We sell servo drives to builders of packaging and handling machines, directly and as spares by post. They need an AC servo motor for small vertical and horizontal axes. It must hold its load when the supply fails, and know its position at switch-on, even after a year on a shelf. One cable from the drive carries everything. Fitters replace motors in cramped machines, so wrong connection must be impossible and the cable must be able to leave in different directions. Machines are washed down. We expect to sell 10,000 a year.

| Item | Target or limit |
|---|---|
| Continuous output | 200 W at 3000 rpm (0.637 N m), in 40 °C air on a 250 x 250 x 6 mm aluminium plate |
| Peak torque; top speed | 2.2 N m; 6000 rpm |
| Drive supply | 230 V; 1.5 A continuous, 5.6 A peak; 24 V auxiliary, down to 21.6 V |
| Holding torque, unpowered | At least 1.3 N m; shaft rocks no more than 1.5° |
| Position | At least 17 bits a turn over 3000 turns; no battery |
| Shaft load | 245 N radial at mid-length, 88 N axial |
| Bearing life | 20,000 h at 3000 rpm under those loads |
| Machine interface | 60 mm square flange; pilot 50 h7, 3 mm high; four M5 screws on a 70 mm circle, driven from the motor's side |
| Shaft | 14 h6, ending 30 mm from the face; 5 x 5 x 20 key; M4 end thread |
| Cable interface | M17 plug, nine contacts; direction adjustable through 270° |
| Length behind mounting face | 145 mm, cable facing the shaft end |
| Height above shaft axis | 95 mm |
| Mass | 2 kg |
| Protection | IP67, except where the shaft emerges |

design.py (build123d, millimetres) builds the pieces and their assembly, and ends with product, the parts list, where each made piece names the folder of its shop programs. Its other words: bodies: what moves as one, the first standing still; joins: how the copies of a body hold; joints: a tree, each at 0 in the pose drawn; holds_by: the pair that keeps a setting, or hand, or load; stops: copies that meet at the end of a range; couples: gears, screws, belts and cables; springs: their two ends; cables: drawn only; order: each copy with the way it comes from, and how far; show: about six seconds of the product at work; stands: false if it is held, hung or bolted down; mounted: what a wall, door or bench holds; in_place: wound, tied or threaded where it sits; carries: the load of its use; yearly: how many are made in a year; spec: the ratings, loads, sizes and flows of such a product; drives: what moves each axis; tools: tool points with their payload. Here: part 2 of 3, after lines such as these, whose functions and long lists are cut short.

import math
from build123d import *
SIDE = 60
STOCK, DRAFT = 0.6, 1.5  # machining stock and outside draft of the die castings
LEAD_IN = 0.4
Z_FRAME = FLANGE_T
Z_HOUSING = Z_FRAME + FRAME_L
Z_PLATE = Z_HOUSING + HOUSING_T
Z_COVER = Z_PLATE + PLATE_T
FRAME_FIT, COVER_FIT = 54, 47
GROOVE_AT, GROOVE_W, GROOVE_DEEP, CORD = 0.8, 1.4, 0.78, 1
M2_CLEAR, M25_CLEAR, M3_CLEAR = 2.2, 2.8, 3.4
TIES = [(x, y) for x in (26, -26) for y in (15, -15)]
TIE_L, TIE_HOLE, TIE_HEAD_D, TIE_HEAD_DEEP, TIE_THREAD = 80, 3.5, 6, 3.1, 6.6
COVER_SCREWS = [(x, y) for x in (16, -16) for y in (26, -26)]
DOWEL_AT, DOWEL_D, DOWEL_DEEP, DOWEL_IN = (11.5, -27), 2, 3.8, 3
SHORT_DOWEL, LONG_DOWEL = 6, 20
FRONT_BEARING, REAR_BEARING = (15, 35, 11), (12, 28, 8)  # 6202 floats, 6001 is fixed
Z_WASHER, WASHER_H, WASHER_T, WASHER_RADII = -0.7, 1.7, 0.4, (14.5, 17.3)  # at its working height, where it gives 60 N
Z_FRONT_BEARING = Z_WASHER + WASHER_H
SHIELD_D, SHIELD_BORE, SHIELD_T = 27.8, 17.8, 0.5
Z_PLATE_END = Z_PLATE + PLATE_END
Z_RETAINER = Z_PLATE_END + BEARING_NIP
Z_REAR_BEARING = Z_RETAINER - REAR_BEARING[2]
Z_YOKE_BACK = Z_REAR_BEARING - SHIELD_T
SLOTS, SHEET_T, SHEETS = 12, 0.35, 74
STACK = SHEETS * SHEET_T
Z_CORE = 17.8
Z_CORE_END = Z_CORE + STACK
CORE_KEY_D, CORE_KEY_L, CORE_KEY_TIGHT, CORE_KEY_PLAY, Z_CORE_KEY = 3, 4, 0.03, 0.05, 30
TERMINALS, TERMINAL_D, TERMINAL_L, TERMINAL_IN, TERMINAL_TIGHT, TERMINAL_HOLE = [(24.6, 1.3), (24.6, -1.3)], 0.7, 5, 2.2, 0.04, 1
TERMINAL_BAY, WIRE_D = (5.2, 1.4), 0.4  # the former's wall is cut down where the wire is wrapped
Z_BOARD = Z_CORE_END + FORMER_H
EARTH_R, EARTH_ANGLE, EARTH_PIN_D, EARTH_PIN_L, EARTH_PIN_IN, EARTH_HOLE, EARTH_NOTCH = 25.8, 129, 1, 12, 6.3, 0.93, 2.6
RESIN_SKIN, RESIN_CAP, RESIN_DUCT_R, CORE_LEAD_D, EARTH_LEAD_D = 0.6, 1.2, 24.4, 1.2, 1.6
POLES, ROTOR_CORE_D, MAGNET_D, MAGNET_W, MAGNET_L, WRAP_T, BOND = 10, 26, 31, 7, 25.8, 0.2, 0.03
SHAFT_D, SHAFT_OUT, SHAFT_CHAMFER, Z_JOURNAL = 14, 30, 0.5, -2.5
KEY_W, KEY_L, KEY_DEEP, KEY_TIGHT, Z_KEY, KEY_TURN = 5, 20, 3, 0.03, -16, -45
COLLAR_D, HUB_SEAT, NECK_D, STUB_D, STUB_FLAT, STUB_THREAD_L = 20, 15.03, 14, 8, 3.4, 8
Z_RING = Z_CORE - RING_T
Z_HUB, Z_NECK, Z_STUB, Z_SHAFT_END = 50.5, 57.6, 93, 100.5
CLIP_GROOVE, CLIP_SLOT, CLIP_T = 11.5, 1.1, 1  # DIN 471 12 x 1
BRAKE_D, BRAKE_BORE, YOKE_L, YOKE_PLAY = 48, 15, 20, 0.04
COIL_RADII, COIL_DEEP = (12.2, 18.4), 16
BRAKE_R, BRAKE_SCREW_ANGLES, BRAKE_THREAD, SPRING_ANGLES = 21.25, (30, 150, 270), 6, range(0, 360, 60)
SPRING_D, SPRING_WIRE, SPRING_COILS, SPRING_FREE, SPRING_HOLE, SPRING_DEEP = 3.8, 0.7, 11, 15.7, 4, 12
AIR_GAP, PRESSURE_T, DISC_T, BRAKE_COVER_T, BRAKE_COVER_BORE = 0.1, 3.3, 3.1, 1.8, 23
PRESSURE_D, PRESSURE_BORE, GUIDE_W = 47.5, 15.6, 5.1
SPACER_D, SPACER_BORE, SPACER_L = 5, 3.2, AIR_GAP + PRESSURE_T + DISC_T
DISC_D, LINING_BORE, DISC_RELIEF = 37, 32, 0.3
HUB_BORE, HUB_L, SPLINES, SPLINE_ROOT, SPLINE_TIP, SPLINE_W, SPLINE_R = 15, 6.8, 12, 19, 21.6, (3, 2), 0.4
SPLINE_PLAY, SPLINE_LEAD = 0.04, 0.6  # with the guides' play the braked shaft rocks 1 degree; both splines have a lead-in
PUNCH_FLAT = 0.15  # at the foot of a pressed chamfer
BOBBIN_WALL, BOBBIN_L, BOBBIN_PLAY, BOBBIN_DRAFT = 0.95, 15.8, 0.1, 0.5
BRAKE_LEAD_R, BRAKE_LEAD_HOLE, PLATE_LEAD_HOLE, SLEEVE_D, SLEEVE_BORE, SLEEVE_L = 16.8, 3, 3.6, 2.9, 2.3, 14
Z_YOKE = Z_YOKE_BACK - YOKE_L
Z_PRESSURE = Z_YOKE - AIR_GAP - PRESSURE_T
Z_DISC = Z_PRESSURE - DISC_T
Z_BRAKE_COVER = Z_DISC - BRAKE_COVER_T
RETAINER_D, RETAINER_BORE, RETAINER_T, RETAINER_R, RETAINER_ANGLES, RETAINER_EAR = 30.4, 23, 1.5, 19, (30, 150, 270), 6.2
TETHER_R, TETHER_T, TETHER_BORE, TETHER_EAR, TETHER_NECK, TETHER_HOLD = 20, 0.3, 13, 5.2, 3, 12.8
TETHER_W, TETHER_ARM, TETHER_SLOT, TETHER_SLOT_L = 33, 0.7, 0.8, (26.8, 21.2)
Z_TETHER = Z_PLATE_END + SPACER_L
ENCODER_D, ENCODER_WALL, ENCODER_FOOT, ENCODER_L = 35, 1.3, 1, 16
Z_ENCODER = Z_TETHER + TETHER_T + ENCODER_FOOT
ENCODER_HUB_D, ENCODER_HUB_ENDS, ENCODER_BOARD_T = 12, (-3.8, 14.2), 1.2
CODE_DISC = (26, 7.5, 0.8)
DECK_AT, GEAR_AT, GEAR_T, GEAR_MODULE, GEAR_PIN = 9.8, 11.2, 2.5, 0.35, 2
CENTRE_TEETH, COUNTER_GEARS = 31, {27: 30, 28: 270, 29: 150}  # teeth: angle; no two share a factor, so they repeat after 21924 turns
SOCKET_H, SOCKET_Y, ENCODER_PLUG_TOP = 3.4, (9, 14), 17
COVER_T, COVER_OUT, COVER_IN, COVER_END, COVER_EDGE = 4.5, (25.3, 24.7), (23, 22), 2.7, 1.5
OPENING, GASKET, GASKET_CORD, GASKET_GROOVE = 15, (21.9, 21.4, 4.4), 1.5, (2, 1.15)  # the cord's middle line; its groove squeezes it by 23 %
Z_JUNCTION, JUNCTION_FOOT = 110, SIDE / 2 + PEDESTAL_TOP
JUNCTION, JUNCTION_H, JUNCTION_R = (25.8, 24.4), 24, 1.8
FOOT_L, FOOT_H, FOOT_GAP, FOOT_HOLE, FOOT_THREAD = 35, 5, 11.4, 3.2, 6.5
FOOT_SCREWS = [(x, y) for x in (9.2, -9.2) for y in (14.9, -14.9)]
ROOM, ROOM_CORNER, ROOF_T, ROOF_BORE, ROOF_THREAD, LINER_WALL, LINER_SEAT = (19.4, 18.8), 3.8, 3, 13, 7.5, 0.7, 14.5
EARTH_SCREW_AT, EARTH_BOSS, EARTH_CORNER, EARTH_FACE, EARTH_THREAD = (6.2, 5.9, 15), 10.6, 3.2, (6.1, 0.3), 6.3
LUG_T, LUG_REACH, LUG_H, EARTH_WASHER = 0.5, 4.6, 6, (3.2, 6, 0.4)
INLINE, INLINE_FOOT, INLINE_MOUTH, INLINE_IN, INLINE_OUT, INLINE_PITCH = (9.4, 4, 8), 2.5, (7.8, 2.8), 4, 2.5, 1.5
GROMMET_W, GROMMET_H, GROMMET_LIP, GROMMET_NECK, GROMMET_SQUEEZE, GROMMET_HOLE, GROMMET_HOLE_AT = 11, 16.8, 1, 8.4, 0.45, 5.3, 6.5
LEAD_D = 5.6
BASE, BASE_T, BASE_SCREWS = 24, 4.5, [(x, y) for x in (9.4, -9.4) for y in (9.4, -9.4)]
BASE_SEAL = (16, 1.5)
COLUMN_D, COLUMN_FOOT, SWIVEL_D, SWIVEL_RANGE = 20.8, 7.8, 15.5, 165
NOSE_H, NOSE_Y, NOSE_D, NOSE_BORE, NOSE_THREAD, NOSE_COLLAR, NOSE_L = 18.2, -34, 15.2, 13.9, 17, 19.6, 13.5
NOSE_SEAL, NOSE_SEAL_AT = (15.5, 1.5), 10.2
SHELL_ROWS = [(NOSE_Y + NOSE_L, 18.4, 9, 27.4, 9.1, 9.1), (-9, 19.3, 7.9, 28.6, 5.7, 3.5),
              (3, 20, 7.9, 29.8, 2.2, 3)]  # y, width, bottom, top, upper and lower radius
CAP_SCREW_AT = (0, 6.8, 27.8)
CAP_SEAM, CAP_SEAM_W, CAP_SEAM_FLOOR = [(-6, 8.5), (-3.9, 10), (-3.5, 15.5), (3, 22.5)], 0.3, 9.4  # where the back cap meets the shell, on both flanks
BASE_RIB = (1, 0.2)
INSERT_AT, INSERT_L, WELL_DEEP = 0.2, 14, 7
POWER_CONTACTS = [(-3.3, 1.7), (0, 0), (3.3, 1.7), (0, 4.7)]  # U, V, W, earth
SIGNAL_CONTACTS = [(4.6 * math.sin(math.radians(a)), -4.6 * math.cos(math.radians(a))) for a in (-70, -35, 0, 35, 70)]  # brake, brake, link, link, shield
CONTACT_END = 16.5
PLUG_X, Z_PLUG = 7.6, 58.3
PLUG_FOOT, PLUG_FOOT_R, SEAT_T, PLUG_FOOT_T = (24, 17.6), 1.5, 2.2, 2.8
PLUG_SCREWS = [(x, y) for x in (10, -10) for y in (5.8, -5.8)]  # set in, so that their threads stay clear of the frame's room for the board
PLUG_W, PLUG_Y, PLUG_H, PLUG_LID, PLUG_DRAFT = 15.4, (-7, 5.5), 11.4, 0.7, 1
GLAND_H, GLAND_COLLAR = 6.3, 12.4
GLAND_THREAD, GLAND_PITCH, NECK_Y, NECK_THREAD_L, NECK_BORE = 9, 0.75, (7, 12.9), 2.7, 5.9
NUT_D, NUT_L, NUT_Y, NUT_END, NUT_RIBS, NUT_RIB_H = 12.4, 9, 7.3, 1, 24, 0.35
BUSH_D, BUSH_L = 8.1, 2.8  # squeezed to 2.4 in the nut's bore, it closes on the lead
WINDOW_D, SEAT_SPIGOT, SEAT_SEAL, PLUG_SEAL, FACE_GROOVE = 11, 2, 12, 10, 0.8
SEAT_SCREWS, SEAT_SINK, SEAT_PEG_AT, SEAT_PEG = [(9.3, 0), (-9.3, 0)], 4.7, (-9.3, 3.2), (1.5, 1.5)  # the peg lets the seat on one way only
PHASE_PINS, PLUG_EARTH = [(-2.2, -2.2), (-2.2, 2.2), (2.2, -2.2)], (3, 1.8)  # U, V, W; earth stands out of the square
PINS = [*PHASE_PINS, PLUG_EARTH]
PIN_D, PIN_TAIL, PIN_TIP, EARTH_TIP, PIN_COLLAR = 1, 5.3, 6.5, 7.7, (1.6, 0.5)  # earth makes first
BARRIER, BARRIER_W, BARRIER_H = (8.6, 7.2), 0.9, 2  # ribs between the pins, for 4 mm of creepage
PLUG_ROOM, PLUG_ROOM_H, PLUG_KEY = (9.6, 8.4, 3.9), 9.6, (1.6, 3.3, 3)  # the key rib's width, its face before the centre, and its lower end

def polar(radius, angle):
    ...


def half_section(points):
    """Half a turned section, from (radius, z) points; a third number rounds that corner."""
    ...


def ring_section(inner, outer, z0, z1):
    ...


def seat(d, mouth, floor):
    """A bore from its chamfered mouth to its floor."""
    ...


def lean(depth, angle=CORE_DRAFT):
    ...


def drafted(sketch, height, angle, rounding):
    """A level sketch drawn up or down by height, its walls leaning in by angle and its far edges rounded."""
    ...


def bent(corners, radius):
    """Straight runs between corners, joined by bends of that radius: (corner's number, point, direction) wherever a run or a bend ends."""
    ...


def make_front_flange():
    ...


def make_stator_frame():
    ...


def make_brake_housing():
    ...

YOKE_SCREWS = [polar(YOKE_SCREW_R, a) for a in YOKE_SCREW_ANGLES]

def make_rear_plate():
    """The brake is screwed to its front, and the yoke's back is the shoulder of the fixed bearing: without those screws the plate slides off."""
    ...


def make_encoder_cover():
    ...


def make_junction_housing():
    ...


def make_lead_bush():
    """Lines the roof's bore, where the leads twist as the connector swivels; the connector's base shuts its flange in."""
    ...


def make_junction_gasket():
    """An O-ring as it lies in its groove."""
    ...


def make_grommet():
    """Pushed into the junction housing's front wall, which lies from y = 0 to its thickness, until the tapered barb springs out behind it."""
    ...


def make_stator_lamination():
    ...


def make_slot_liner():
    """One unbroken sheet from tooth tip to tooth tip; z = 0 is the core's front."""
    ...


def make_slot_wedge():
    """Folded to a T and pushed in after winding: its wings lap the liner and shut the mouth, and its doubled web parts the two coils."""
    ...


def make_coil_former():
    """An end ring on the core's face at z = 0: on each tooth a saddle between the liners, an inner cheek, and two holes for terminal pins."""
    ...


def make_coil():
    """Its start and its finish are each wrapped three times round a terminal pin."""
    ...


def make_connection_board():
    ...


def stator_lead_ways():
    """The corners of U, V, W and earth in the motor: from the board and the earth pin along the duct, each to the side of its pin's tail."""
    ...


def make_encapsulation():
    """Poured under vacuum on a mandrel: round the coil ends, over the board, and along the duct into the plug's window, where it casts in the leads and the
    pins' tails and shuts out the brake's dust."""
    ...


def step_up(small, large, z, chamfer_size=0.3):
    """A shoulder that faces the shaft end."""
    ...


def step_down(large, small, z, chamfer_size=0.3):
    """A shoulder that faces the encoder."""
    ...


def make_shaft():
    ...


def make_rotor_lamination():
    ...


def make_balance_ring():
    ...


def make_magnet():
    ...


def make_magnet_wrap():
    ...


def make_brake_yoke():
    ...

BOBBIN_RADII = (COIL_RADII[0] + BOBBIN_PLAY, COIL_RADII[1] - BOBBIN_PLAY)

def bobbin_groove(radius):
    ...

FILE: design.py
def make_brake_bobbin():
    inner, outer = BOBBIN_RADII
    with BuildPart() as bobbin:
        revolve(half_section([(inner, 0), (outer, 0), *bobbin_groove(outer), (outer, BOBBIN_L), (inner + lean(BOBBIN_L, BOBBIN_DRAFT), BOBBIN_L)]), Axis.Z)
        with Locations((0, BRAKE_LEAD_R - BRAKE_LEAD_HOLE / 2, BOBBIN_L)):
            Box(BRAKE_LEAD_HOLE, 10, 2 * BOBBIN_WALL, align=(Align.CENTER, Align.MIN, Align.CENTER), mode=Mode.SUBTRACT)  # for the leads
    return bobbin.part


def make_brake_coil():
    with BuildPart() as coil:
        revolve(half_section(bobbin_groove(BOBBIN_RADII[1] - 0.2)), Axis.Z)
    return coil.part


def make_lead_sleeve():
    """Guards the brake's leads on their straight way through the yoke and the rear plate."""
    with BuildPart() as sleeve:
        revolve(ring_section(SLEEVE_BORE / 2, SLEEVE_D / 2, 0, SLEEVE_L), Axis.Z)
    return sleeve.part


def make_brake_spring():
    with BuildPart() as spring:
        revolve(ring_section(SPRING_D / 2 - SPRING_WIRE, SPRING_D / 2, 0, SPRING_DEEP + AIR_GAP), Axis.Z)
    return spring.part


def brake_plate_outline(d, bore, notch):
    with BuildSketch() as outline:
        Circle(d / 2)
        with Locations(*[Rot(0, 0, a) * Pos(BRAKE_R + 3, 0) for a in BRAKE_SCREW_ANGLES]):
            SlotCenterToCenter(6, notch, mode=Mode.SUBTRACT)
        fillet(outline.vertices().filter_by(lambda v: math.hypot(v.X, v.Y) > d / 2 - 0.01), 1)
        Circle(bore / 2, mode=Mode.SUBTRACT)
    return outline.sketch


def make_pressure_plate():
    with BuildPart() as plate:
        extrude(brake_plate_outline(PRESSURE_D, PRESSURE_BORE, GUIDE_W), amount=PRESSURE_T)
    return plate.part


def make_brake_cover_plate():
    with BuildPart() as plate:
        extrude(brake_plate_outline(BRAKE_D, BRAKE_COVER_BORE, SPACER_BORE), amount=BRAKE_COVER_T)
    return plate.part


def spline_outline(play=0):
    flank = [(d / 2 + 2 * play, math.degrees(math.asin((w + play) / d))) for d, w in zip((SPLINE_ROOT, SPLINE_TIP), SPLINE_W)]
    tooth = [(r, -a) for r, a in flank] + flank[::-1]
    with BuildSketch() as outline:
        Polygon(*[polar(r, a + 360 * k / SPLINES) for k in range(SPLINES) for r, a in tooth], align=None)
        fillet(outline.vertices(), SPLINE_R)
    return outline.sketch


def make_brake_hub(bore=HUB_BORE):
    land, root, tip = HUB_BORE + 2 * PUNCH_FLAT, SPLINE_ROOT / 2 + 0.2, SPLINE_TIP / 2 - 2 * PUNCH_FLAT
    with BuildPart() as hub:
        extrude(spline_outline(), amount=HUB_L)
        Hole(bore / 2)
        for face, way in ((0, 1), (HUB_L, -1)):
            revolve(half_section([(0, face), *seat(land, face, face + way)[:2], (0, face + way * LEAD_IN)]), Axis.Z, mode=Mode.SUBTRACT)
            revolve(half_section([(root, face), (tip, face + way * SPLINE_LEAD), (tip + 1, face + way * SPLINE_LEAD), (tip + 1, face)]), Axis.Z, mode=Mode.SUBTRACT)
    return hub.part


def make_friction_disc(stock=0):
    root = SPLINE_ROOT / 2 - 0.1
    with BuildPart() as disc:
        with Locations((0, 0, DISC_T / 2)):
            Cylinder(DISC_D / 2, DISC_T + 2 * stock)
        with Locations((0, 0, 0), (0, 0, DISC_T)):
            Hole(LINING_BORE / 2, DISC_RELIEF)  # only the outer ring rubs
        extrude(spline_outline(SPLINE_PLAY), amount=DISC_T, mode=Mode.SUBTRACT)
        for face, way in ((DISC_RELIEF, 1), (DISC_T - DISC_RELIEF, -1)):
            revolve(half_section([(0, face), (root + SPLINE_LEAD, face), (root, face + way * SPLINE_LEAD), (0, face + way * SPLINE_LEAD)]), Axis.Z, mode=Mode.SUBTRACT)
    return disc.part


def make_spacer():
    with BuildPart() as spacer:
        revolve(ring_section(SPACER_BORE / 2, SPACER_D / 2, 0, SPACER_L), Axis.Z)
    return spacer.part


def make_dust_shield():
    """Clamped between the yoke and the bearing's outer ring; it covers the seal and clears the inner ring."""
    with BuildPart() as shield:
        revolve(ring_section(SHIELD_BORE / 2, SHIELD_D / 2, 0, SHIELD_T), Axis.Z)
    return shield.part


# ---------------------------------------------------------------- rear bearing and encoder
def retainer_outline():
    with BuildSketch() as outline:
        Circle(RETAINER_D / 2)
        with Locations(*[Rot(0, 0, a) * Pos(RETAINER_R - 4, 0) for a in RETAINER_ANGLES]):
            SlotCenterToCenter(8, RETAINER_EAR)
        fillet(outline.vertices().filter_by(lambda v: abs(math.hypot(v.X, v.Y) - RETAINER_D / 2) < 0.01 and v.X < RETAINER_D / 2 - 0.01), 1.5)
        Circle(RETAINER_BORE / 2, mode=Mode.SUBTRACT)
        with Locations(*[polar(RETAINER_R, a) for a in RETAINER_ANGLES]):
            Circle(M25_CLEAR / 2, mode=Mode.SUBTRACT)
    return outline.sketch


def make_bearing_retainer():
    with BuildPart() as retainer:
        extrude(retainer_outline(), amount=RETAINER_T)
    return retainer.part


def tether_outline():
    """A stiff middle between two pairs of slender arms. The rear plate's pair gives along x and the encoder's along y, so that the encoder follows the
    shaft's run-out at 90 and 60 N/mm, under 5 N for 0.05; a turn would have to stretch them, at 900 N m/rad."""
    height = 2 * TETHER_HOLD + TETHER_ARM
    ears, pads = [(TETHER_R, 0), (-TETHER_R, 0)], [(0, TETHER_HOLD), (0, -TETHER_HOLD)]
    with BuildSketch() as outline:
        Rectangle(TETHER_W - 2 * TETHER_ARM, height - 2 * TETHER_ARM)
        with Locations(*pads):
            Circle(TETHER_EAR / 2 + TETHER_SLOT, mode=Mode.SUBTRACT)
        with BuildSketch(mode=Mode.PRIVATE) as arms:
            RectangleRounded(TETHER_W, height, 1.5)
            Rectangle(TETHER_W - 2 * TETHER_ARM, height - 2 * TETHER_ARM, mode=Mode.SUBTRACT)
        add(arms.sketch)
        with GridLocations(0, height - 2 * TETHER_ARM - TETHER_SLOT, 1, 2):
            SlotOverall(TETHER_SLOT_L[0], TETHER_SLOT, mode=Mode.SUBTRACT)
        with GridLocations(TETHER_W - 2 * TETHER_ARM - TETHER_SLOT, 0, 2, 1):
            SlotOverall(TETHER_SLOT_L[1], TETHER_SLOT, rotation=90, mode=Mode.SUBTRACT)
        with GridLocations(TETHER_W / 2 + TETHER_R - TETHER_ARM / 2, 0, 2, 1):
            Rectangle(TETHER_R - TETHER_W / 2 + TETHER_ARM / 2, TETHER_NECK)
        with Locations(*ears, *pads):
            Circle(TETHER_EAR / 2)
        roots = [v for v in outline.vertices() if 1 < abs(v.X) < TETHER_EAR or 1 < abs(v.Y) < TETHER_NECK]
        fillet(roots, 0.3)
        with Locations(*ears, *pads):
            Circle(M25_CLEAR / 2, mode=Mode.SUBTRACT)
        Circle(TETHER_BORE / 2, mode=Mode.SUBTRACT)
    return outline.sketch


def make_encoder_tether():
    with BuildPart() as tether:
        extrude(tether_outline(), amount=TETHER_T)
    return tether.part


def gear_outline(teeth, z=0, turn=0):
    """Involute teeth of 20 degrees, the first one at turn."""
    pitch, pressure = GEAR_MODULE * teeth / 2, math.radians(20)
    base = pitch * math.cos(pressure)
    involute = lambda a: math.tan(a) - a
    half = lambda r: math.degrees(math.pi / 2 / teeth - 0.02 / pitch + involute(pressure) - involute(math.acos(min(base / r, 1))))
    radii = [pitch + k * GEAR_MODULE for k in (-1.25, -0.5, 0.25, 1)]
    tooth = [(r, -half(r)) for r in radii] + [(r, half(r)) for r in radii[::-1]]
    with BuildSketch(Plane.XY.offset(z)) as outline:
        Polygon(*[polar(r, turn + a + 360 * k / teeth) for k in range(teeth) for r, a in tooth], align=None)
    return outline.sketch


def gear_centre(teeth):
    return polar(GEAR_MODULE * (CENTRE_TEETH + teeth) / 2, COUNTER_GEARS[teeth])


def make_encoder_case():
    r, inner, eye = ENCODER_D / 2, ENCODER_D / 2 - ENCODER_WALL, ENCODER_HUB_D / 2 + 0.03
    with BuildPart() as case:
        revolve(half_section([(eye, 0), (r - 0.4, 0), (r, 0.4), (r, ENCODER_L), (inner, ENCODER_L), (inner, GEAR_AT), (4.3, GEAR_AT), (4.3, DECK_AT),
                              (inner, DECK_AT), (inner, 5), (9, 5), (9, 6.8), (eye, 6.8)]), Axis.Z)
        with Locations((0, TETHER_HOLD), (0, -TETHER_HOLD)):
            Cylinder(2.4, ENCODER_FOOT, align=(Align.CENTER, Align.CENTER, Align.MAX))
            Hole(1.25, 4.5)
        with Locations(*[(*gear_centre(teeth), GEAR_AT) for teeth in COUNTER_GEARS]):
            Cylinder(GEAR_PIN / 2, ENCODER_L - GEAR_AT, align=(Align.CENTER, Align.CENTER, Align.MIN))
        with Locations((11.5, 0, 5)):
            Box(5, 6, 2, align=(Align.CENTER, Align.CENTER, Align.MIN))  # the lamp under the code disc
    return case.part


def make_encoder_hub():
    (front, back), r, (disc, disc_at, disc_t) = ENCODER_HUB_ENDS, ENCODER_HUB_D / 2, CODE_DISC
    with BuildPart() as hub:
        revolve(half_section([(0, front), (r, front), (r, disc_at), (disc / 2, disc_at), (disc / 2, disc_at + disc_t), (r, disc_at + disc_t), (r, DECK_AT - 0.4),
                              (4, DECK_AT - 0.4), (4, back), (0, back)]), Axis.Z)
        extrude(gear_outline(CENTRE_TEETH, GEAR_AT + 0.1), amount=GEAR_T)
        with BuildSketch(Plane.XY.offset(front)):
            Circle(STUB_D / 2 + 0.01)
            with Locations((STUB_FLAT + 0.02, 0)):
                Rectangle(STUB_D, STUB_D, align=(Align.MIN, Align.CENTER), mode=Mode.SUBTRACT)
        extrude(amount=Z_SHAFT_END - Z_ENCODER - front, mode=Mode.SUBTRACT)
        Hole(SPACER_BORE / 2)
    return hub.part


def make_counter_gear(teeth):
    """Its teeth stand in mesh with the centre gear."""
    toward = COUNTER_GEARS[teeth]
    with BuildPart() as gear:
        extrude(gear_outline(teeth, 0, toward + 180 + (180 + (toward - KEY_TURN) * CENTRE_TEETH) / teeth), amount=GEAR_T)
        Cylinder(2.2, ENCODER_L - GEAR_AT - 0.2, align=(Align.CENTER, Align.CENTER, Align.MIN))  # the magnet that the board reads
        Hole(GEAR_PIN / 2 + 0.03)
    return gear.part


def make_encoder_board():
    with BuildPart() as board:
        revolve(ring_section(3.5, ENCODER_D / 2, 0, ENCODER_BOARD_T), Axis.Z)
        with Locations((-9.5, -2, ENCODER_BOARD_T), (9.5, -2, ENCODER_BOARD_T), (0, -10.5, ENCODER_BOARD_T)):
            Box(7, 7, 1, align=(Align.CENTER, Align.CENTER, Align.MIN))
        with Locations((0, SOCKET_Y[0], ENCODER_BOARD_T)):
            Box(8, SOCKET_Y[1] - SOCKET_Y[0], SOCKET_H, align=(Align.CENTER, Align.MIN, Align.MIN))
        with Locations((0, SOCKET_Y[0] + 1, ENCODER_BOARD_T + SOCKET_H / 2)):
            Box(6.4, 10, 2.2, align=(Align.CENTER, Align.MIN, Align.CENTER), mode=Mode.SUBTRACT)
            with Locations((2, 0, 1.2)):
                Box(1, 10, 1.2, align=(Align.CENTER, Align.MIN, Align.CENTER), mode=Mode.SUBTRACT)  # the plug's key
    return board.part


def make_encoder_plug():
    length = ENCODER_PLUG_TOP - SOCKET_Y[0] - 1
    with BuildPart() as plug:
        Box(6.46, length, 2.2, align=(Align.CENTER, Align.MIN, Align.CENTER))
        with Locations((2, 0, 1.2)):
            Box(0.9, length, 0.8, align=(Align.CENTER, Align.MIN, Align.CENTER))
    return plug.part


def make_earth_lug():
    with BuildPart() as lug:
        with BuildSketch():
            Circle(2.85)
            Rectangle(2.4, LUG_REACH + 1, align=(Align.CENTER, Align.MIN))
            Circle(1.6, mode=Mode.SUBTRACT)
        extrude(amount=LUG_T)
        with Locations((0, LUG_REACH)):
            Cylinder(1.2, LUG_H, align=(Align.CENTER, Align.CENTER, Align.MIN))
        with Locations((0, LUG_REACH, LUG_H)):
            Hole(0.7, 3.5)
    return lug.part


def make_earth_washer():
    bore, outside, thickness = EARTH_WASHER
    with BuildPart() as washer:
        with BuildSketch():
            Circle(outside / 2)
            Circle(bore / 2, mode=Mode.SUBTRACT)
            with PolarLocations(outside / 2, 9):
                Rectangle(1.4, 0.3, mode=Mode.SUBTRACT)
        extrude(amount=thickness)
    return washer.part


def make_inline_socket():
    """With its plug it parts the brake's and the encoder's leads, so that the junction housing and the cover come off."""
    (width, depth, height), (mouth_w, mouth_d) = INLINE, INLINE_MOUTH
    with BuildPart() as socket:
        Box(*INLINE, align=(Align.CENTER, Align.CENTER, Align.MIN))
        with Locations((0, -depth / 2)):
            Box(width - 2, INLINE_FOOT, height, align=(Align.CENTER, Align.MAX, Align.MIN))  # its mounting foot
        with Locations((0, 0, height)):
            Box(mouth_w, mouth_d, INLINE_IN, align=(Align.CENTER, Align.CENTER, Align.MAX), mode=Mode.SUBTRACT)
            with Locations((width / 4, depth / 2)):
                Box(1, depth, INLINE_IN, align=(Align.CENTER, Align.CENTER, Align.MAX), mode=Mode.SUBTRACT)  # the plug's key
    return socket.part


def make_inline_plug():
    with BuildPart() as plug:
        Box(*INLINE_MOUTH, INLINE_IN + INLINE_OUT, align=(Align.CENTER, Align.CENTER, Align.MIN))
        with Locations((INLINE[0] / 4, 0)):
            Box(0.9, INLINE[1] / 2, INLINE_IN + INLINE_OUT, align=(Align.CENTER, Align.MIN, Align.MIN))
    return plug.part


# ---------------------------------------------------------------- power plug
def barrier_outline(z, play=0):
    """The cross of ribs between the four pins."""
    with BuildSketch(Plane.XY.offset(z)) as cross:
        Rectangle(BARRIER[0] + 2 * play, BARRIER_W + 2 * play)
        Rectangle(BARRIER_W + 2 * play, BARRIER[1] + 2 * play)
    return cross.sketch


def make_plug_seat():
    r = WINDOW_D / 2 - 0.1
    with BuildPart() as plug_seat:
        with BuildSketch():
            RectangleRounded(*PLUG_FOOT, PLUG_FOOT_R)
            with Locations(*PLUG_SCREWS):
                Circle(M2_CLEAR / 2, mode=Mode.SUBTRACT)
            with Locations(*PINS):
                Circle(PIN_D / 2, mode=Mode.SUBTRACT)
        extrude(amount=SEAT_T)
        with Locations(*[(x, y, SEAT_T) for x, y in SEAT_SCREWS]):
            CounterSinkHole(M2_CLEAR / 2, SEAT_SINK / 2, counter_sink_angle=90)
        extrude(barrier_outline(SEAT_T), amount=BARRIER_H, taper=PLUG_DRAFT)
        revolve(half_section([(r, 0), (r - 0.05, 0.3 - SEAT_SPIGOT), (r - 0.25, -SEAT_SPIGOT), (r - 0.85, -SEAT_SPIGOT), (r - 0.95, 0)]), Axis.Z)
        with Locations(SEAT_PEG_AT):
            Cone(SEAT_PEG[0] / 2 - 0.15, SEAT_PEG[0] / 2, SEAT_PEG[1], align=(Align.CENTER, Align.CENTER, Align.MAX))
        for bore, z in ((SEAT_SEAL, 0), (PLUG_SEAL, SEAT_T - FACE_GROOVE)):
            revolve(ring_section(bore / 2 - 0.1, bore / 2 - 0.1 + GROOVE_W, z, z + FACE_GROOVE), Axis.Z, mode=Mode.SUBTRACT)
    return plug_seat.part


def make_plug_pin(high):
    low, r, collar, top = -PIN_TAIL, PIN_D / 2, PIN_COLLAR[0] / 2, SEAT_T + PIN_COLLAR[1]
    with BuildPart() as pin:
        revolve(half_section([(0, low), (r - 0.1, low), (r, low + 0.2), (r, 0), (r + 0.04, 0.3), (r + 0.04, SEAT_T), (collar, SEAT_T), (collar, top), (r, top), (r, high - 0.4),
                              (0.2, high), (0, high)]), Axis.Z)
    return pin.part


GLAND_AXIS = Plane((0, 0, GLAND_H), x_dir=(-1, 0, 0), z_dir=(0, 1, 0))


def plug_room():
    """A rib on its front wall keys the insert."""
    width, face, foot = PLUG_KEY
    with BuildSketch() as outline:
        RectangleRounded(*PLUG_ROOM)
    with BuildPart() as room:
        add(drafted(outline.sketch, PLUG_ROOM_H, PLUG_DRAFT, 0.6))
        with BuildSketch(Plane.XY.offset(PLUG_ROOM_H)):
            with Locations((0, -face)):
                Rectangle(width, 2, align=(Align.CENTER, Align.MAX))
        extrude(amount=foot - PLUG_ROOM_H, taper=PLUG_DRAFT, mode=Mode.SUBTRACT)
    return room.part


def plug_bore():
    with BuildPart() as bore:
        with Locations(GLAND_AXIS.offset(2)):
            Cone(NECK_BORE / 2 - 0.1, NECK_BORE / 2 + 0.1, NECK_Y[1] - 2, align=(Align.CENTER, Align.CENTER, Align.MIN))
    return bore.part


def make_plug_body():
    (front, back), top = PLUG_Y, GLAND_H + GLAND_COLLAR / 2
    with BuildPart() as body:
        with BuildSketch():
            RectangleRounded(*PLUG_FOOT, PLUG_FOOT_R)
            with Locations((0, NECK_Y[0])):
                Rectangle(NUT_D + 1, 10, align=(Align.CENTER, Align.MIN), mode=Mode.SUBTRACT)  # room for the nut
            with Locations(*PLUG_SCREWS):
                Circle(M2_CLEAR / 2, mode=Mode.SUBTRACT)
        extrude(amount=PLUG_FOOT_T)
        with BuildSketch():
            with Locations((0, (front + back) / 2)):
                RectangleRounded(PLUG_W + 0.1, back - front + 0.1, 1.4)
        extrude(amount=PLUG_H - PLUG_LID, taper=PLUG_DRAFT)
        fillet(body.edges().group_by(Axis.Z)[-1], 0.8)
        with BuildSketch(Plane.XY.offset(PLUG_H - PLUG_LID - 1)):
            with Locations((0, (front + back) / 2 + 0.4)):
                RectangleRounded(PLUG_W - 0.8, back - front - 1.6, 0.6)
        extrude(amount=PLUG_LID + 1)
        chamfer(body.edges().group_by(Axis.Z)[-1], 0.3)
        with BuildSketch(Plane.XZ.offset(-NECK_Y[0])) as collar:
            Trapezoid(GLAND_COLLAR + 0.4, top, 89, align=(Align.CENTER, Align.MIN))
            fillet(collar.vertices().group_by(Axis.Y)[-1], 5)
        extrude(amount=NECK_Y[0] - back + 0.6)
        with Locations(GLAND_AXIS.offset(NECK_Y[1])):
            Cylinder((GLAND_THREAD - 1) / 2, NECK_Y[1] - NECK_Y[0], align=(Align.CENTER, Align.CENTER, Align.MAX))  # the thread's relief
            Cylinder(GLAND_THREAD / 2, NECK_THREAD_L, align=(Align.CENTER, Align.CENTER, Align.MAX))  # M9 x 0.75
        add([plug_room(), plug_bore()], mode=Mode.SUBTRACT)
    return body.part


NUT_THREAD_L, NUT_TAP_HOLE = NECK_Y[1] - NUT_Y + 1.2, GLAND_THREAD - GLAND_PITCH


def make_gland_nut(bore=GLAND_THREAD):
    r, floor = NUT_D / 2 - NUT_RIB_H, NUT_L - NUT_END
    with BuildPart() as nut:
        with BuildSketch():
            Circle(r + 0.1)
            with PolarLocations(r, NUT_RIBS):
                Circle(NUT_RIB_H + 0.05)
        extrude(amount=NUT_L - 1, taper=0.6)
        revolve(half_section([(0, NUT_L - 1), (r - 0.1, NUT_L - 1), (r - 0.9, NUT_L), (0, NUT_L)]), Axis.Z)
        revolve(half_section([(0, 0), (NUT_TAP_HOLE / 2, 0), (NUT_TAP_HOLE / 2, floor), (NECK_BORE / 2 + 0.1, floor), (NECK_BORE / 2 + 0.2, NUT_L), (0, NUT_L)]),
                Axis.Z, mode=Mode.SUBTRACT)
        Hole(bore / 2, NUT_THREAD_L)
    return nut.part


def make_gland_bush():
    with BuildPart() as bush:
        revolve(ring_section(LEAD_D / 2, BUSH_D / 2, 0, BUSH_L), Axis.Z)
    return bush.part


def make_plug_insert():
    with BuildPart() as insert:
        add(plug_room())
        extrude(barrier_outline(0, 0.1), amount=BARRIER_H + 0.2, mode=Mode.SUBTRACT)
        with Locations(*PINS):
            Hole(PIN_D / 2, EARTH_TIP - SEAT_T + 0.5)
            Hole(PIN_COLLAR[0] / 2 + 0.1, PIN_COLLAR[1] + 0.2)
    return insert.part


# ---------------------------------------------------------------- angled connector
NOSE = Plane((0, NOSE_Y, NOSE_H), x_dir=(-1, 0, 0), z_dir=(0, 1, 0))


def make_connector_base():
    bore, cord = BASE_SEAL
    with BuildPart() as base:
        with BuildSketch():
            RectangleRounded(BASE, BASE, 1.5)
            with Locations(*BASE_SCREWS):
                Circle(M25_CLEAR / 2, mode=Mode.SUBTRACT)
        extrude(amount=BASE_T)
        chamfer(base.faces().sort_by(Axis.Z)[-1].outer_wire().edges(), 0.3)
        with Locations((0, -BASE / 2)):
            Box(*BASE_RIB, BASE_T - 0.3, align=(Align.CENTER, Align.MAX, Align.MIN))  # the rib that marks its front
        Cylinder(9.2, COLUMN_FOOT - 0.1, align=(Align.CENTER, Align.CENTER, Align.MIN))
        revolve(half_section([(0, 0), (ROOF_BORE / 2, 0), (ROOF_BORE / 2, 2.5), (SWIVEL_D / 2, 2.5), (SWIVEL_D / 2, COLUMN_FOOT), (0, COLUMN_FOOT)]),
                Axis.Z, mode=Mode.SUBTRACT)
        revolve(ring_section(bore / 2 - 0.1, bore / 2 + 1.3 * cord, 0, 0.78 * cord), Axis.Z, mode=Mode.SUBTRACT)
    return base.part


def shell_section(y, width, bottom, top, upper, lower):
    with BuildSketch(Plane.XZ.offset(-y)) as section:
        with Locations((0, bottom)):
            Rectangle(width, top - bottom, align=(Align.CENTER, Align.MIN))
        fillet(section.vertices().group_by(Axis.Y)[-1], upper)
        fillet(section.vertices().group_by(Axis.Y)[0], lower)
    return section.sketch

def make_connector_shell():
    back, _, _, top, _, _ = SHELL_ROWS[-1]
    with BuildPart() as shell:
        with Locations((0, 0, COLUMN_FOOT)):
            Cylinder(COLUMN_D / 2, top - COLUMN_FOOT - 3, align=(Align.CENTER, Align.CENTER, Align.MIN))
        with BuildSketch(Plane.YZ):
            Polygon((back, top - 3), (back + 10, top - 13), (back + 10, top), (-15, top), (-15, top - 8), (back, top - 4), align=None)  # the slanted back
        extrude(amount=COLUMN_D, both=True, mode=Mode.SUBTRACT)
        loft([shell_section(*row) for row in SHELL_ROWS], ruled=True)
        with BuildSketch(Plane.XY.offset(top - 10)):
            with Locations((0, back + 1.5)):
                RectangleRounded(11.5, 7, 1.5)  # the lug of the back cap
        extrude(amount=9.8)
        with Locations(CAP_SCREW_AT):
            Cylinder(2.8, 5, align=(Align.CENTER, Align.CENTER, Align.MIN), mode=Mode.SUBTRACT)
            Cylinder(2.8, 8, align=(Align.CENTER, Align.CENTER, Align.MAX))
            Hole(1.25, 3)
        with BuildSketch(Plane((0, NOSE_Y + NOSE_L, 26.6), x_dir=(1, 0, 0), z_dir=(0, -0.07, 1))):
            Polygon((-0.5, 0), (0.5, 0), (2.4, 13.5), (-2.4, 13.5), align=None)  # the wedge that the plug's mark lines up with
        extrude(amount=1.3)
        for side in (1, -1):
            with BuildSketch(Plane.YZ.offset(side * CAP_SEAM_FLOOR)):
                Polygon(*[(y + CAP_SEAM_W, z) for y, z in CAP_SEAM], *CAP_SEAM[::-1], align=None)
            extrude(amount=2, dir=(side, 0, 0), mode=Mode.SUBTRACT)
        with Locations((0, 0, 2.5)):
            Cylinder(SWIVEL_D / 2, COLUMN_FOOT, align=(Align.CENTER, Align.CENTER, Align.MIN))
        Cylinder(ROOF_BORE / 2, NOSE_H + 5, align=(Align.CENTER, Align.CENTER, Align.MIN), mode=Mode.SUBTRACT)
        with Locations(NOSE):
            Cylinder(NOSE_BORE / 2, -NOSE_Y, align=(Align.CENTER, Align.CENTER, Align.MIN), mode=Mode.SUBTRACT)
    return shell.part


def make_connector_nose():
    r, thread, collar, groove = NOSE_D / 2, NOSE_THREAD / 2, NOSE_COLLAR / 2, NOSE_SEAL[0] / 2
    outside = [(r - 0.3, 0), (r, 0.3), (r, 2.2), (thread, 3.1), (thread, NOSE_SEAL_AT - 1), (groove, NOSE_SEAL_AT - 1), (groove, NOSE_SEAL_AT + 0.9),
               (collar - 0.4, NOSE_SEAL_AT + 0.9), (collar, NOSE_SEAL_AT + 1.3), (collar, NOSE_L - 0.4), (collar - 0.4, NOSE_L)]
    with BuildPart() as nose:
        revolve(half_section([(NOSE_BORE / 2, 0), *outside, (NOSE_BORE / 2, NOSE_L)]), Axis.Z)
    return nose.part


def make_connector_insert():
    with BuildPart() as insert:
        revolve(half_section([(0, INSERT_AT), (6.2, INSERT_AT), (6.2, WELL_DEEP), (NOSE_BORE / 2, WELL_DEEP), (NOSE_BORE / 2, INSERT_L), (0, INSERT_L)]), Axis.Z)
        for places, well, pin in ((POWER_CONTACTS, 3.2, 1), (SIGNAL_CONTACTS, 2.2, 0.6)):
            with Locations(*places):
                Hole(well / 2, WELL_DEEP)
                Hole(pin / 2)
        with Locations((0, 5.4)):
            Hole(2.3, WELL_DEEP)  # the key of the mating plug
        with PolarLocations(2.65, 3, 218, 104, endpoint=True):
            Hole(0.6, WELL_DEEP)
        with Locations(polar(5.9, 128), polar(5.9, 52), polar(5.9, 180)):
            Hole(0.5, WELL_DEEP)
    return insert.part


def make_contact(d, tip):
    with BuildPart() as contact:
        revolve(half_section([(0, tip), (d / 4, tip), (d / 2, tip + d / 2), (d / 2, INSERT_L), (d / 2 + 0.3, INSERT_L), (d / 2 + 0.3, CONTACT_END),
                              (0, CONTACT_END)]), Axis.Z)
    return contact.part


# ---------------------------------------------------------------- standard parts
def screw_shank(d, length):
    return [(0, -length), (0.38 * d, -length), (d / 2, 0.12 * d - length), (d / 2, 0)]


def make_cap_screw(d, length):
    """ISO 4762"""
    head, key = {2.5: (4.5, 2), 3: (5.5, 2.5)}[d]
    with BuildPart() as screw:
        revolve(half_section([*screw_shank(d, length), (head / 2, 0), (head / 2, 0.9 * d), (head / 2 - 0.09 * d, d), (0, d)]), Axis.Z)
        with BuildSketch(Plane.XY.offset(d)):
            RegularPolygon(key / 2, 6, major_radius=False)
        extrude(amount=-0.55 * d, mode=Mode.SUBTRACT)
    return screw.part


def make_dome_screw(d, length, cross=False):
    """ISO 7380 with a hexagon socket, or ISO 7045 with a cross recess."""
    head, rim, high, flat = {2: (4, 0.7, 1.6, 1.2), 2.5: (5, 0.8, 2, 1.5)}[d] if cross else {2.5: (4.7, 0.2, 1.4, 0.95), 3: (5.7, 0.25, 1.65, 1.2)}[d]
    with BuildPart() as screw:
        with BuildSketch(Plane.XZ):
            with BuildLine():
                Polyline((flat, high), (0, high), *screw_shank(d, length), (head / 2, 0), (head / 2, rim))
                SagittaArc((head / 2, rim), (flat, high), -0.15)
            make_face()
        revolve(axis=Axis.Z)
        with BuildSketch(Plane.XY.offset(high)):
            if cross:
                Rectangle(d, d / 4)
                Rectangle(d / 4, d)
            else:
                RegularPolygon(d / 3, 6, major_radius=False)
        extrude(amount=-0.6 * high, mode=Mode.SUBTRACT)
    return screw.part


def make_countersunk_screw(length):
    """ISO 10642, M2"""
    head, high, key = 4.48, 1.24, 1.3
    with BuildPart() as screw:
        revolve(half_section([*screw_shank(2, length)[:-1], (1, -high), (head / 2, 0), (0, 0)]), Axis.Z)
        with BuildSketch():
            RegularPolygon(key / 2, 6, major_radius=False)
        extrude(amount=-0.8, mode=Mode.SUBTRACT)
    return screw.part


def make_pin(d, length):
    with BuildPart() as pin:
        Cylinder(d / 2, length, align=(Align.CENTER, Align.CENTER, Align.MIN))
        chamfer(pin.edges().filter_by(GeomType.CIRCLE), 0.2)
    return pin.part


def make_o_ring(bore, cord):
    with BuildPart() as ring:
        Torus((bore + cord) / 2, cord / 2)
    return ring.part


def make_spigot_seal(fit):
    """An O-ring as it sits: a little stretched, and squeezed between its groove and the bore."""
    return make_o_ring(fit - GROOVE_DEEP - CORD, CORD)


def ball_track(bore, outside, width, play):
    with BuildSketch(Plane.XZ) as track:
        with Locations(((bore + outside) / 4, width / 2)):
            Circle(0.14 * (outside - bore) + play)
    return track.sketch


def make_inner_ring(bore, outside, width):
    land = (bore + 0.32 * (outside - bore)) / 2
    with BuildPart() as ring:
        revolve(half_section([*seat(bore, 0, width / 2)[:2], *seat(bore, width, 0)[1::-1], (land, width), (land, 0)]), Axis.Z)
        revolve(ball_track(bore, outside, width, 0.02), Axis.Z, mode=Mode.SUBTRACT)
    return ring.part


def make_outer_ring(bore, outside, width):
    """With its balls and seals."""
    inner, land = (bore + 0.32 * (outside - bore)) / 2 + 0.03, outside / 2 - 0.11 * (outside - bore)
    with BuildPart() as ring:
        revolve(half_section([(inner, 0.3), (land, 0.3), (land, 0), *step_up(2 * land, outside, 0)[1:], *step_down(outside, 2 * land, width), (land, width - 0.3),
                              (inner, width - 0.3)]), Axis.Z)
        revolve(ball_track(bore, outside, width, 0), Axis.Z)
    return ring.part


def make_wave_washer():
    wave = (WASHER_H - WASHER_T) / 2
    edges = [Edge.make_spline([(*polar(r, a), wave + wave * math.cos(math.radians(3 * a))) for a in range(0, 360, 10)], periodic=True) for r in WASHER_RADII]
    with BuildPart() as washer:
        extrude(Face.make_surface_from_curves(*edges), amount=WASHER_T, dir=(0, 0, 1))
    return washer.part


def make_circlip():
    inner, width, lug, gap, eye = CLIP_GROOVE / 2, 1.8, 3.3, 3.3, 1.7
    with BuildPart() as clip:
        with BuildSketch():
            with Locations((0, 0.2 * width)):
                Circle(inner + 0.8 * width)
            with Locations((-gap, -0.6 * inner), (gap, -0.6 * inner)):
                Rectangle(gap + 0.1, inner + lug, align=(Align.CENTER, Align.MAX))
            Circle(inner + lug, mode=Mode.INTERSECT)
            Circle(inner, mode=Mode.SUBTRACT)
            Rectangle(gap, inner + 2 * lug, align=(Align.CENTER, Align.MAX), mode=Mode.SUBTRACT)
            with Locations(polar(inner + lug - eye, 243), polar(inner + lug - eye, 297)):
                Circle(eye / 2, mode=Mode.SUBTRACT)
        extrude(amount=CLIP_T)
    return clip.part


def make_key():
    with BuildPart() as key:
        with BuildSketch():
            SlotOverall(KEY_L, KEY_W)
        extrude(amount=KEY_W)
        chamfer(key.faces().sort_by(Axis.Z)[0].edges() + key.faces().sort_by(Axis.Z)[-1].edges(), 0.3)
    return key.part


# ---------------------------------------------------------------- places
MOTOR = Plane((0, 0, SIDE / 2), x_dir=(-1, 0, 0), z_dir=(0, 1, 0)).location
ROTOR = MOTOR * Rot(0, 0, KEY_TURN)
FORWARD = Rot(180, 0, 0)
SEAT = Pos(PLUG_X, Z_PLUG, SIDE)
PLUG = SEAT * Pos(0, 0, SEAT_T)
JUNCTION_PLACE = Pos(0, Z_JUNCTION, JUNCTION_FOOT)
CONNECTOR = JUNCTION_PLACE * Pos(0, 0, JUNCTION_H)
GROMMET = JUNCTION_PLACE * Pos(0, -JUNCTION[1] / 2, 0) * Rot(-DRAFT, 0, 0)
MOUTH = CONNECTOR * NOSE.location
INLINE_PLACE = JUNCTION_PLACE * Pos(0.03 - ROOM[0] / 2, 0, -STOCK) * Rot(0, DRAFT, 0) * Pos(INLINE_FOOT + INLINE[1] / 2, 0, INLINE[2] + 1) * Rot(0, 0, 90) * FORWARD
EARTH_LUG = JUNCTION_PLACE * Pos(EARTH_SCREW_AT) * Pos(0, 0, -LUG_T) * Rot(0, 0, 135)
EARTH_LUGS = [EARTH_LUG, EARTH_LUG * Rot(0, 180, 0)]  # back to back: the connector's barrel points up, the link lead's down
TEETH = [360 * k / SLOTS for k in range(SLOTS)]
SEAL_AT = GROOVE_AT + GROOVE_W / 2
Z_ENCODER_SOCKET = Z_ENCODER + ENCODER_L + ENCODER_BOARD_T + SOCKET_H / 2


def at(z, place=(0, 0)):
    """A place in the motor, z behind the mounting face."""
    return MOTOR * Pos(*place, z)


if __name__ == "__main__":
    stator_lamination, rotor_lamination, former, coil, magnet = make_stator_lamination(), make_rotor_lamination(), make_coil_former(), make_coil(), make_magnet()
    liner, wedge, terminal_pin = make_slot_liner(), make_slot_wedge(), make_pin(TERMINAL_D, TERMINAL_L)
    balance_ring, spring, spacer, plug_pin, earth_lug = make_balance_ring(), make_brake_spring(), make_spacer(), make_plug_pin(PIN_TIP), make_earth_lug()
    power_contact, signal_contact = make_contact(1, 0.4), make_contact(0.6, 3)
    tie_screw, cover_screw = make_cap_screw(3, TIE_L), make_cap_screw(3, 10)
    base_screw, plate_screw = make_cap_screw(2.5, 10), make_cap_screw(2.5, 12)
    brake_screw, retainer_screw, encoder_screw = make_dome_screw(3, 12), make_dome_screw(2.5, 6), make_dome_screw(2.5, 4)
    plug_screw, seat_screw = make_dome_screw(2, 8, cross=True), make_countersunk_screw(5)
    housing_seal = make_spigot_seal(FRAME_FIT)
    assembly = Compound(children=[
        at(0) * make_front_flange(),  # Front flange-1
        at(Z_FRAME) * make_stator_frame(),  # Stator frame-1
        at(Z_HOUSING) * make_brake_housing(),  # Brake housing-1
        at(Z_PLATE) * make_rear_plate(),  # Rear plate-1
        at(Z_COVER) * make_encoder_cover(),  # Encoder cover-1
        *[at(z) * housing_seal for z in (Z_HOUSING - SEAL_AT, Z_PLATE - SEAL_AT, Z_FRAME + SEAL_AT)],  # Housing O-ring
        at(Z_COVER + SEAL_AT) * make_spigot_seal(COVER_FIT),  # Cover O-ring-1
        at(Z_FRAME - DOWEL_IN, DOWEL_AT) * make_pin(DOWEL_D, SHORT_DOWEL),  # Flange dowel-1
        at(Z_HOUSING - DOWEL_IN, DOWEL_AT) * make_pin(DOWEL_D, LONG_DOWEL),  # Housing dowel-1
        *[at(Z_COVER - TIE_HEAD_DEEP, p) * tie_screw for p in TIES],  # Tie screw
        *[at(Z_COVER + COVER_T, p) * cover_screw for p in COVER_SCREWS],  # Cover screw
        *[at(Z_CORE + k * SHEET_T) * stator_lamination for k in range(SHEETS)],  # Stator lamination
        at(Z_CORE_KEY, (0, -SIDE / 2)) * Rot(-90, 0, 0) * make_pin(CORE_KEY_D, CORE_KEY_L),  # Core key-1
        *[at(Z_CORE) * Rot(0, 0, a) * liner for a in TEETH],  # Slot liner
        *[at(Z_CORE) * Rot(0, 0, a) * wedge for a in TEETH],  # Slot wedge
        *[place * former for place in (at(Z_CORE) * FORWARD, at(Z_CORE_END))],  # Coil former
        *[at(Z_BOARD - TERMINAL_BAY[1] - TERMINAL_IN) * Rot(0, 0, a) * Pos(p) * terminal_pin for a in TEETH for p in TERMINALS],  # Terminal pin
        *[at(Z_CORE) * Rot(0, 0, a) * coil for a in TEETH],  # Coil
        at(Z_BOARD) * make_connection_board(),  # Connection board-1
        at(Z_CORE_END - EARTH_PIN_IN, polar(EARTH_R, EARTH_ANGLE)) * make_pin(EARTH_PIN_D, EARTH_PIN_L),  # Earth pin-1
        at(Z_CORE) * make_encapsulation(),  # Encapsulation-1
        ROTOR * make_shaft(),  # Shaft-1
        ROTOR * Pos(SHAFT_D / 2 - KEY_DEEP, 0, Z_KEY) * Rot(0, 90, 0) * make_key(),  # Key-1
        *[ROTOR * Pos(0, 0, Z_CORE + k * SHEET_T) * rotor_lamination for k in range(SHEETS)],  # Rotor lamination
        *[ROTOR * Pos(0, 0, z) * balance_ring for z in (Z_RING, Z_CORE_END)],  # Balance ring
        *[ROTOR * Pos(0, 0, Z_CORE + (STACK - MAGNET_L) / 2) * Rot(0, 0, 360 * k / POLES) * magnet for k in range(POLES)],  # Magnet
        ROTOR * Pos(0, 0, Z_CORE + (STACK - MAGNET_L) / 2) * make_magnet_wrap(),  # Magnet wrap-1
        at(Z_WASHER) * make_wave_washer(),  # Wave washer-1
        at(Z_FRONT_BEARING) * make_inner_ring(*FRONT_BEARING),  # Front bearing inner ring-1
        at(Z_FRONT_BEARING) * make_outer_ring(*FRONT_BEARING),  # Front bearing outer ring-1
        at(Z_REAR_BEARING) * make_inner_ring(*REAR_BEARING),  # Rear bearing inner ring-1
        at(Z_REAR_BEARING) * make_outer_ring(*REAR_BEARING),  # Rear bearing outer ring-1
        at(Z_RETAINER) * make_circlip(),  # Circlip-1
        at(Z_RETAINER) * make_bearing_retainer(),  # Bearing retainer-1
        *[at(Z_RETAINER + RETAINER_T, polar(RETAINER_R, a)) * retainer_screw for a in RETAINER_ANGLES],  # Retainer screw
        ROTOR * Pos(0, 0, Z_HUB) * make_brake_hub(),  # Brake hub-1
        ROTOR * Pos(0, 0, Z_DISC) * make_friction_disc(),  # Friction disc-1
        at(Z_YOKE) * make_brake_yoke(),  # Brake yoke-1
        at(Z_YOKE + COIL_DEEP - BOBBIN_L) * make_brake_bobbin(),  # Brake bobbin-1
        at(Z_YOKE + COIL_DEEP - BOBBIN_L) * make_brake_coil(),  # Brake coil-1
        at(Z_YOKE + COIL_DEEP, (0, BRAKE_LEAD_R)) * make_lead_sleeve(),  # Lead sleeve-1
        *[at(Z_YOKE - AIR_GAP, polar(BRAKE_R, a)) * spring for a in SPRING_ANGLES],  # Brake spring
        at(Z_PRESSURE) * make_pressure_plate(),  # Pressure plate-1
        at(Z_BRAKE_COVER) * make_brake_cover_plate(),  # Brake cover plate-1
        *[at(Z_DISC, polar(BRAKE_R, a)) * spacer for a in BRAKE_SCREW_ANGLES],  # Spacer
        *[at(Z_BRAKE_COVER, polar(BRAKE_R, a)) * FORWARD * brake_screw for a in BRAKE_SCREW_ANGLES],  # Brake screw
        at(Z_YOKE_BACK) * make_dust_shield(),  # Dust shield-1
        *[at(Z_PLATE_END, p) * plate_screw for p in YOKE_SCREWS],  # Yoke screw
        *[at(Z_PLATE_END, (x, 0)) * spacer for x in (TETHER_R, -TETHER_R)],  # Spacer
        at(Z_TETHER) * make_encoder_tether(),  # Encoder tether-1
        *[at(Z_TETHER + TETHER_T, (x, 0)) * plate_screw for x in (TETHER_R, -TETHER_R)],  # Tether screw
        *[at(Z_TETHER, (0, y)) * FORWARD * encoder_screw for y in (TETHER_HOLD, -TETHER_HOLD)],  # Encoder screw
        at(Z_ENCODER) * make_encoder_case(),  # Encoder case-1
        ROTOR * Pos(0, 0, Z_ENCODER) * make_encoder_hub(),  # Encoder hub-1
        at(Z_ENCODER + GEAR_AT + 0.1, gear_centre(27)) * make_counter_gear(27),  # Counter gear 27-1
        at(Z_ENCODER + GEAR_AT + 0.1, gear_centre(28)) * make_counter_gear(28),  # Counter gear 28-1
        at(Z_ENCODER + GEAR_AT + 0.1, gear_centre(29)) * make_counter_gear(29),  # Counter gear 29-1
        at(Z_ENCODER + ENCODER_L) * make_encoder_board(),  # Encoder board-1
        at(Z_ENCODER + ENCODER_HUB_ENDS[1]) * make_cap_screw(3, 16),  # Hub screw-1
        at(Z_ENCODER_SOCKET, (0, SOCKET_Y[0] + 1)) * make_encoder_plug(),  # Encoder plug-1
        INLINE_PLACE * make_inline_socket(),  # Inline socket-1
        INLINE_PLACE * Pos(0, 0, INLINE[2] - INLINE_IN) * make_inline_plug(),  # Inline plug-1
        JUNCTION_PLACE * Pos(0, 0, -GASKET_GROOVE[1] / 2) * make_junction_gasket(),  # Junction gasket-1
        JUNCTION_PLACE * make_junction_housing(),  # Junction housing-1
        *[place * earth_lug for place in EARTH_LUGS],  # Earth lug
        EARTH_LUGS[1] * Pos(0, 0, LUG_T) * make_earth_washer(),  # Earth washer-1
        EARTH_LUGS[1] * Pos(0, 0, LUG_T + EARTH_WASHER[2]) * make_dome_screw(3, 6),  # Earth screw-1
        CONNECTOR * make_lead_bush(),  # Lead bush-1
        GROMMET * make_grommet(),  # Grommet-1
        *[JUNCTION_PLACE * Pos(x, y, FOOT_H) * cover_screw for x, y in FOOT_SCREWS],  # Junction screw
        CONNECTOR * Pos(0, 0, 0.39 * BASE_SEAL[1]) * make_o_ring(*BASE_SEAL),  # Base O-ring-1
        CONNECTOR * make_connector_base(),  # Connector base-1
        *[CONNECTOR * Pos(x, y, BASE_T) * base_screw for x, y in BASE_SCREWS],  # Base screw
        CONNECTOR * make_connector_shell(),  # Connector shell-1
        CONNECTOR * Pos(*CAP_SCREW_AT) * make_dome_screw(2.5, 3, cross=True),  # Connector cap screw-1
        MOUTH * make_connector_nose(),  # Connector nose-1
        MOUTH * Pos(0, 0, NOSE_SEAL_AT) * make_o_ring(*NOSE_SEAL),  # Connector seal-1
        MOUTH * make_connector_insert(),  # Connector insert-1
        *[MOUTH * Pos(x, y) * power_contact for x, y in POWER_CONTACTS],  # Power contact
        *[MOUTH * Pos(x, y) * signal_contact for x, y in SIGNAL_CONTACTS],  # Signal contact
        SEAT * make_plug_seat(),  # Plug seat-1
        *[SEAT * Pos(x, y) * plug_pin for x, y in PHASE_PINS],  # Plug pin
        SEAT * Pos(PLUG_EARTH) * make_plug_pin(EARTH_TIP),  # Plug earth pin-1
        *[SEAT * Pos(x, y, SEAT_T - 0.11) * seat_screw for x, y in SEAT_SCREWS],  # Seat screw
        SEAT * Pos(0, 0, FACE_GROOVE / 2) * make_o_ring(SEAT_SEAL, CORD),  # Seat O-ring-1
        PLUG * Pos(0, 0, -FACE_GROOVE / 2) * make_o_ring(PLUG_SEAL, CORD),  # Plug O-ring-1
        PLUG * make_plug_body(),  # Plug body-1
        PLUG * make_plug_insert(),  # Plug insert-1
        PLUG * GLAND_AXIS.offset(NECK_Y[1] - 0.2).location * make_gland_bush(),  # Gland bush-1
        PLUG * GLAND_AXIS.offset(NUT_Y).location * make_gland_nut(),  # Gland nut-1
        *[PLUG * Pos(x, y, PLUG_FOOT_T) * plug_screw for x, y in PLUG_SCREWS],  # Plug screw
    ])


def copies(name, count, first=1):
    return [f"{name}-{k}" for k in range(first, first + count)]


def made(folder, material, finish, **more):
    return {"folder": folder, "material": material, "finish": finish, **more}


def bought(name, material, finish, grams, **more):
    return {"bought": name, "material": material, "finish": finish, "grams": grams, **more}


def thread(male, d, pitch, start, end):
    return {"male": male, "d": d, "pitch": pitch, "from": list(start), "to": list(end)}


def put(names, way=None, travel=None):
    names = [names] if isinstance(names, str) else names
    return {"put": names, "from": way, "travel": travel} if way else {"put": names}


def point(place):
    return [round(v, 2) for v in place.position]


def run(corners, radius, body="frame", swivel_from=None):
    """A lead along straight runs between corners, with bends of that radius; from corner swivel_from on it turns with the connector."""
    stops = bent(corners, radius)
    stops = [s for s, following in zip(stops, stops[1:]) if (s[1] - following[1]).length > 0.2] + stops[-1:]
    return [["swivel" if swivel_from is not None and k >= swivel_from else body, [round(v, 2) for v in p], [round(v, 3) for v in w]] for k, p, w in stops]


def to_contact(corners, contact, radius, lane):
    """Goes on from corners up the connector's column, lane behind its axis, and forward into a contact."""
    x, y, z = point(MOUTH * Pos(*contact, CONTACT_END))
    return run([*corners, (corners[-1][0], Z_JUNCTION + lane, z), (x, y + 4, z), (x, y, z)], radius, swivel_from=len(corners))


BACK, FRONT, UP, DOWN = [0, 1, 0], [0, -1, 0], [0, 0, 1], [0, 0, -1]
PAINT, BLACK, CHROMATE = "#3b3934 paint", "#2e2b28 plastic", "#aaa578 zinc"
ENCODER = "absolute encoder 35 mm, optical 20 bit, 4096 turns by gear counter, no battery, 7 to 12 V 0.1 A"
HYBRID = "angled swivelling hybrid receptacle M17, 9 contacts, 630 V 14 A and 63 V 3.6 A, IP67"
INLINE_PAIR = "keyed and latching wire-to-wire connector with a mounting foot, 5 poles, 1.5 mm pitch, 100 V 1 A"
PAPER = "aramid and polyester laminate NMN 0.25 mm, class F"
COLOURS = ["red plastic", "white plastic", "blue plastic", "green-yellow plastic"]
STATOR_SHEETS, ROTOR_SHEETS = copies("Stator lamination", SHEETS), copies("Rotor lamination", SHEETS)
FORMERS, COILS, MAGNETS = copies("Coil former", 2), copies("Coil", SLOTS), copies("Magnet", POLES)
LINERS, WEDGES, TERMINAL_PINS = copies("Slot liner", SLOTS), copies("Slot wedge", SLOTS), copies("Terminal pin", 2 * SLOTS)
SEAT_PINS = [*copies("Plug pin", len(PHASE_PINS)), "Plug earth pin-1"]
SPRINGS = copies("Brake spring", len(SPRING_ANGLES))
COUNTERS = [f"Counter gear {teeth}-1" for teeth in COUNTER_GEARS]
SWIVEL = ["Connector shell-1", "Connector cap screw-1", "Connector nose-1", "Connector seal-1", "Connector insert-1", *copies("Power contact", 4),
          *copies("Signal contact", 5)]
LEAD_END = point(JUNCTION_PLACE * Pos(0, -7.5, GROMMET_HOLE_AT - 0.1))


def cable(d, finish, through):
    return {"d": d, "finish": finish, "through": through}


def link_lead():
    places = [PLUG * Pos(0, PLUG_ROOM[1] / 2, GLAND_H), PLUG * Pos(0, NUT_Y + NUT_L - 1, GLAND_H), GROMMET * Pos(0, -0.5, GROMMET_HOLE_AT), Pos(*LEAD_END)]
    return cable(LEAD_D, "black rubber", [["frame", point(place), BACK] for place in places])


def power_cores():
    """U, V and W, from the end of the link lead's sheath to their contacts"""
    _, y, z = LEAD_END
    cores = [(1.3, 1, -2.5), (-0.3, -0.4, 0), (-1.5, 1, -2.5)]  # across and up in the link lead, and lane in the column
    for colour, contact, (x, up, lane) in zip(COLOURS, POWER_CONTACTS, cores):
        yield cable(CORE_LEAD_D, colour, to_contact([(x, y, z + up), (x, Z_JUNCTION + lane, z + up)], contact, 3.8, lane))


def earth_leads():
    """From the earth screw's lugs: unbroken to the connector's earth contact, and into the link lead"""
    (x, y, top), (_, _, foot) = (point(lug * Pos(0, LUG_REACH, LUG_H - 3)) for lug in EARTH_LUGS)
    level = LEAD_END[2] - 1.7
    yield cable(EARTH_LEAD_D, COLOURS[3], to_contact([(x, y, top)], POWER_CONTACTS[3], 5, y - Z_JUNCTION))
    yield cable(CORE_LEAD_D, COLOURS[3], run([(x, y, foot), (x, y, level), (0.9, LEAD_END[1], level)], 3.7))


def stator_leads():
    """From the connection board and the earth pin to the plug's pins"""
    for colour, way in zip(COLOURS, stator_lead_ways()):
        yield cable(CORE_LEAD_D, colour, run([point(MOTOR * Pos(*corner)) for corner in way], 3 * CORE_LEAD_D + 0.2))
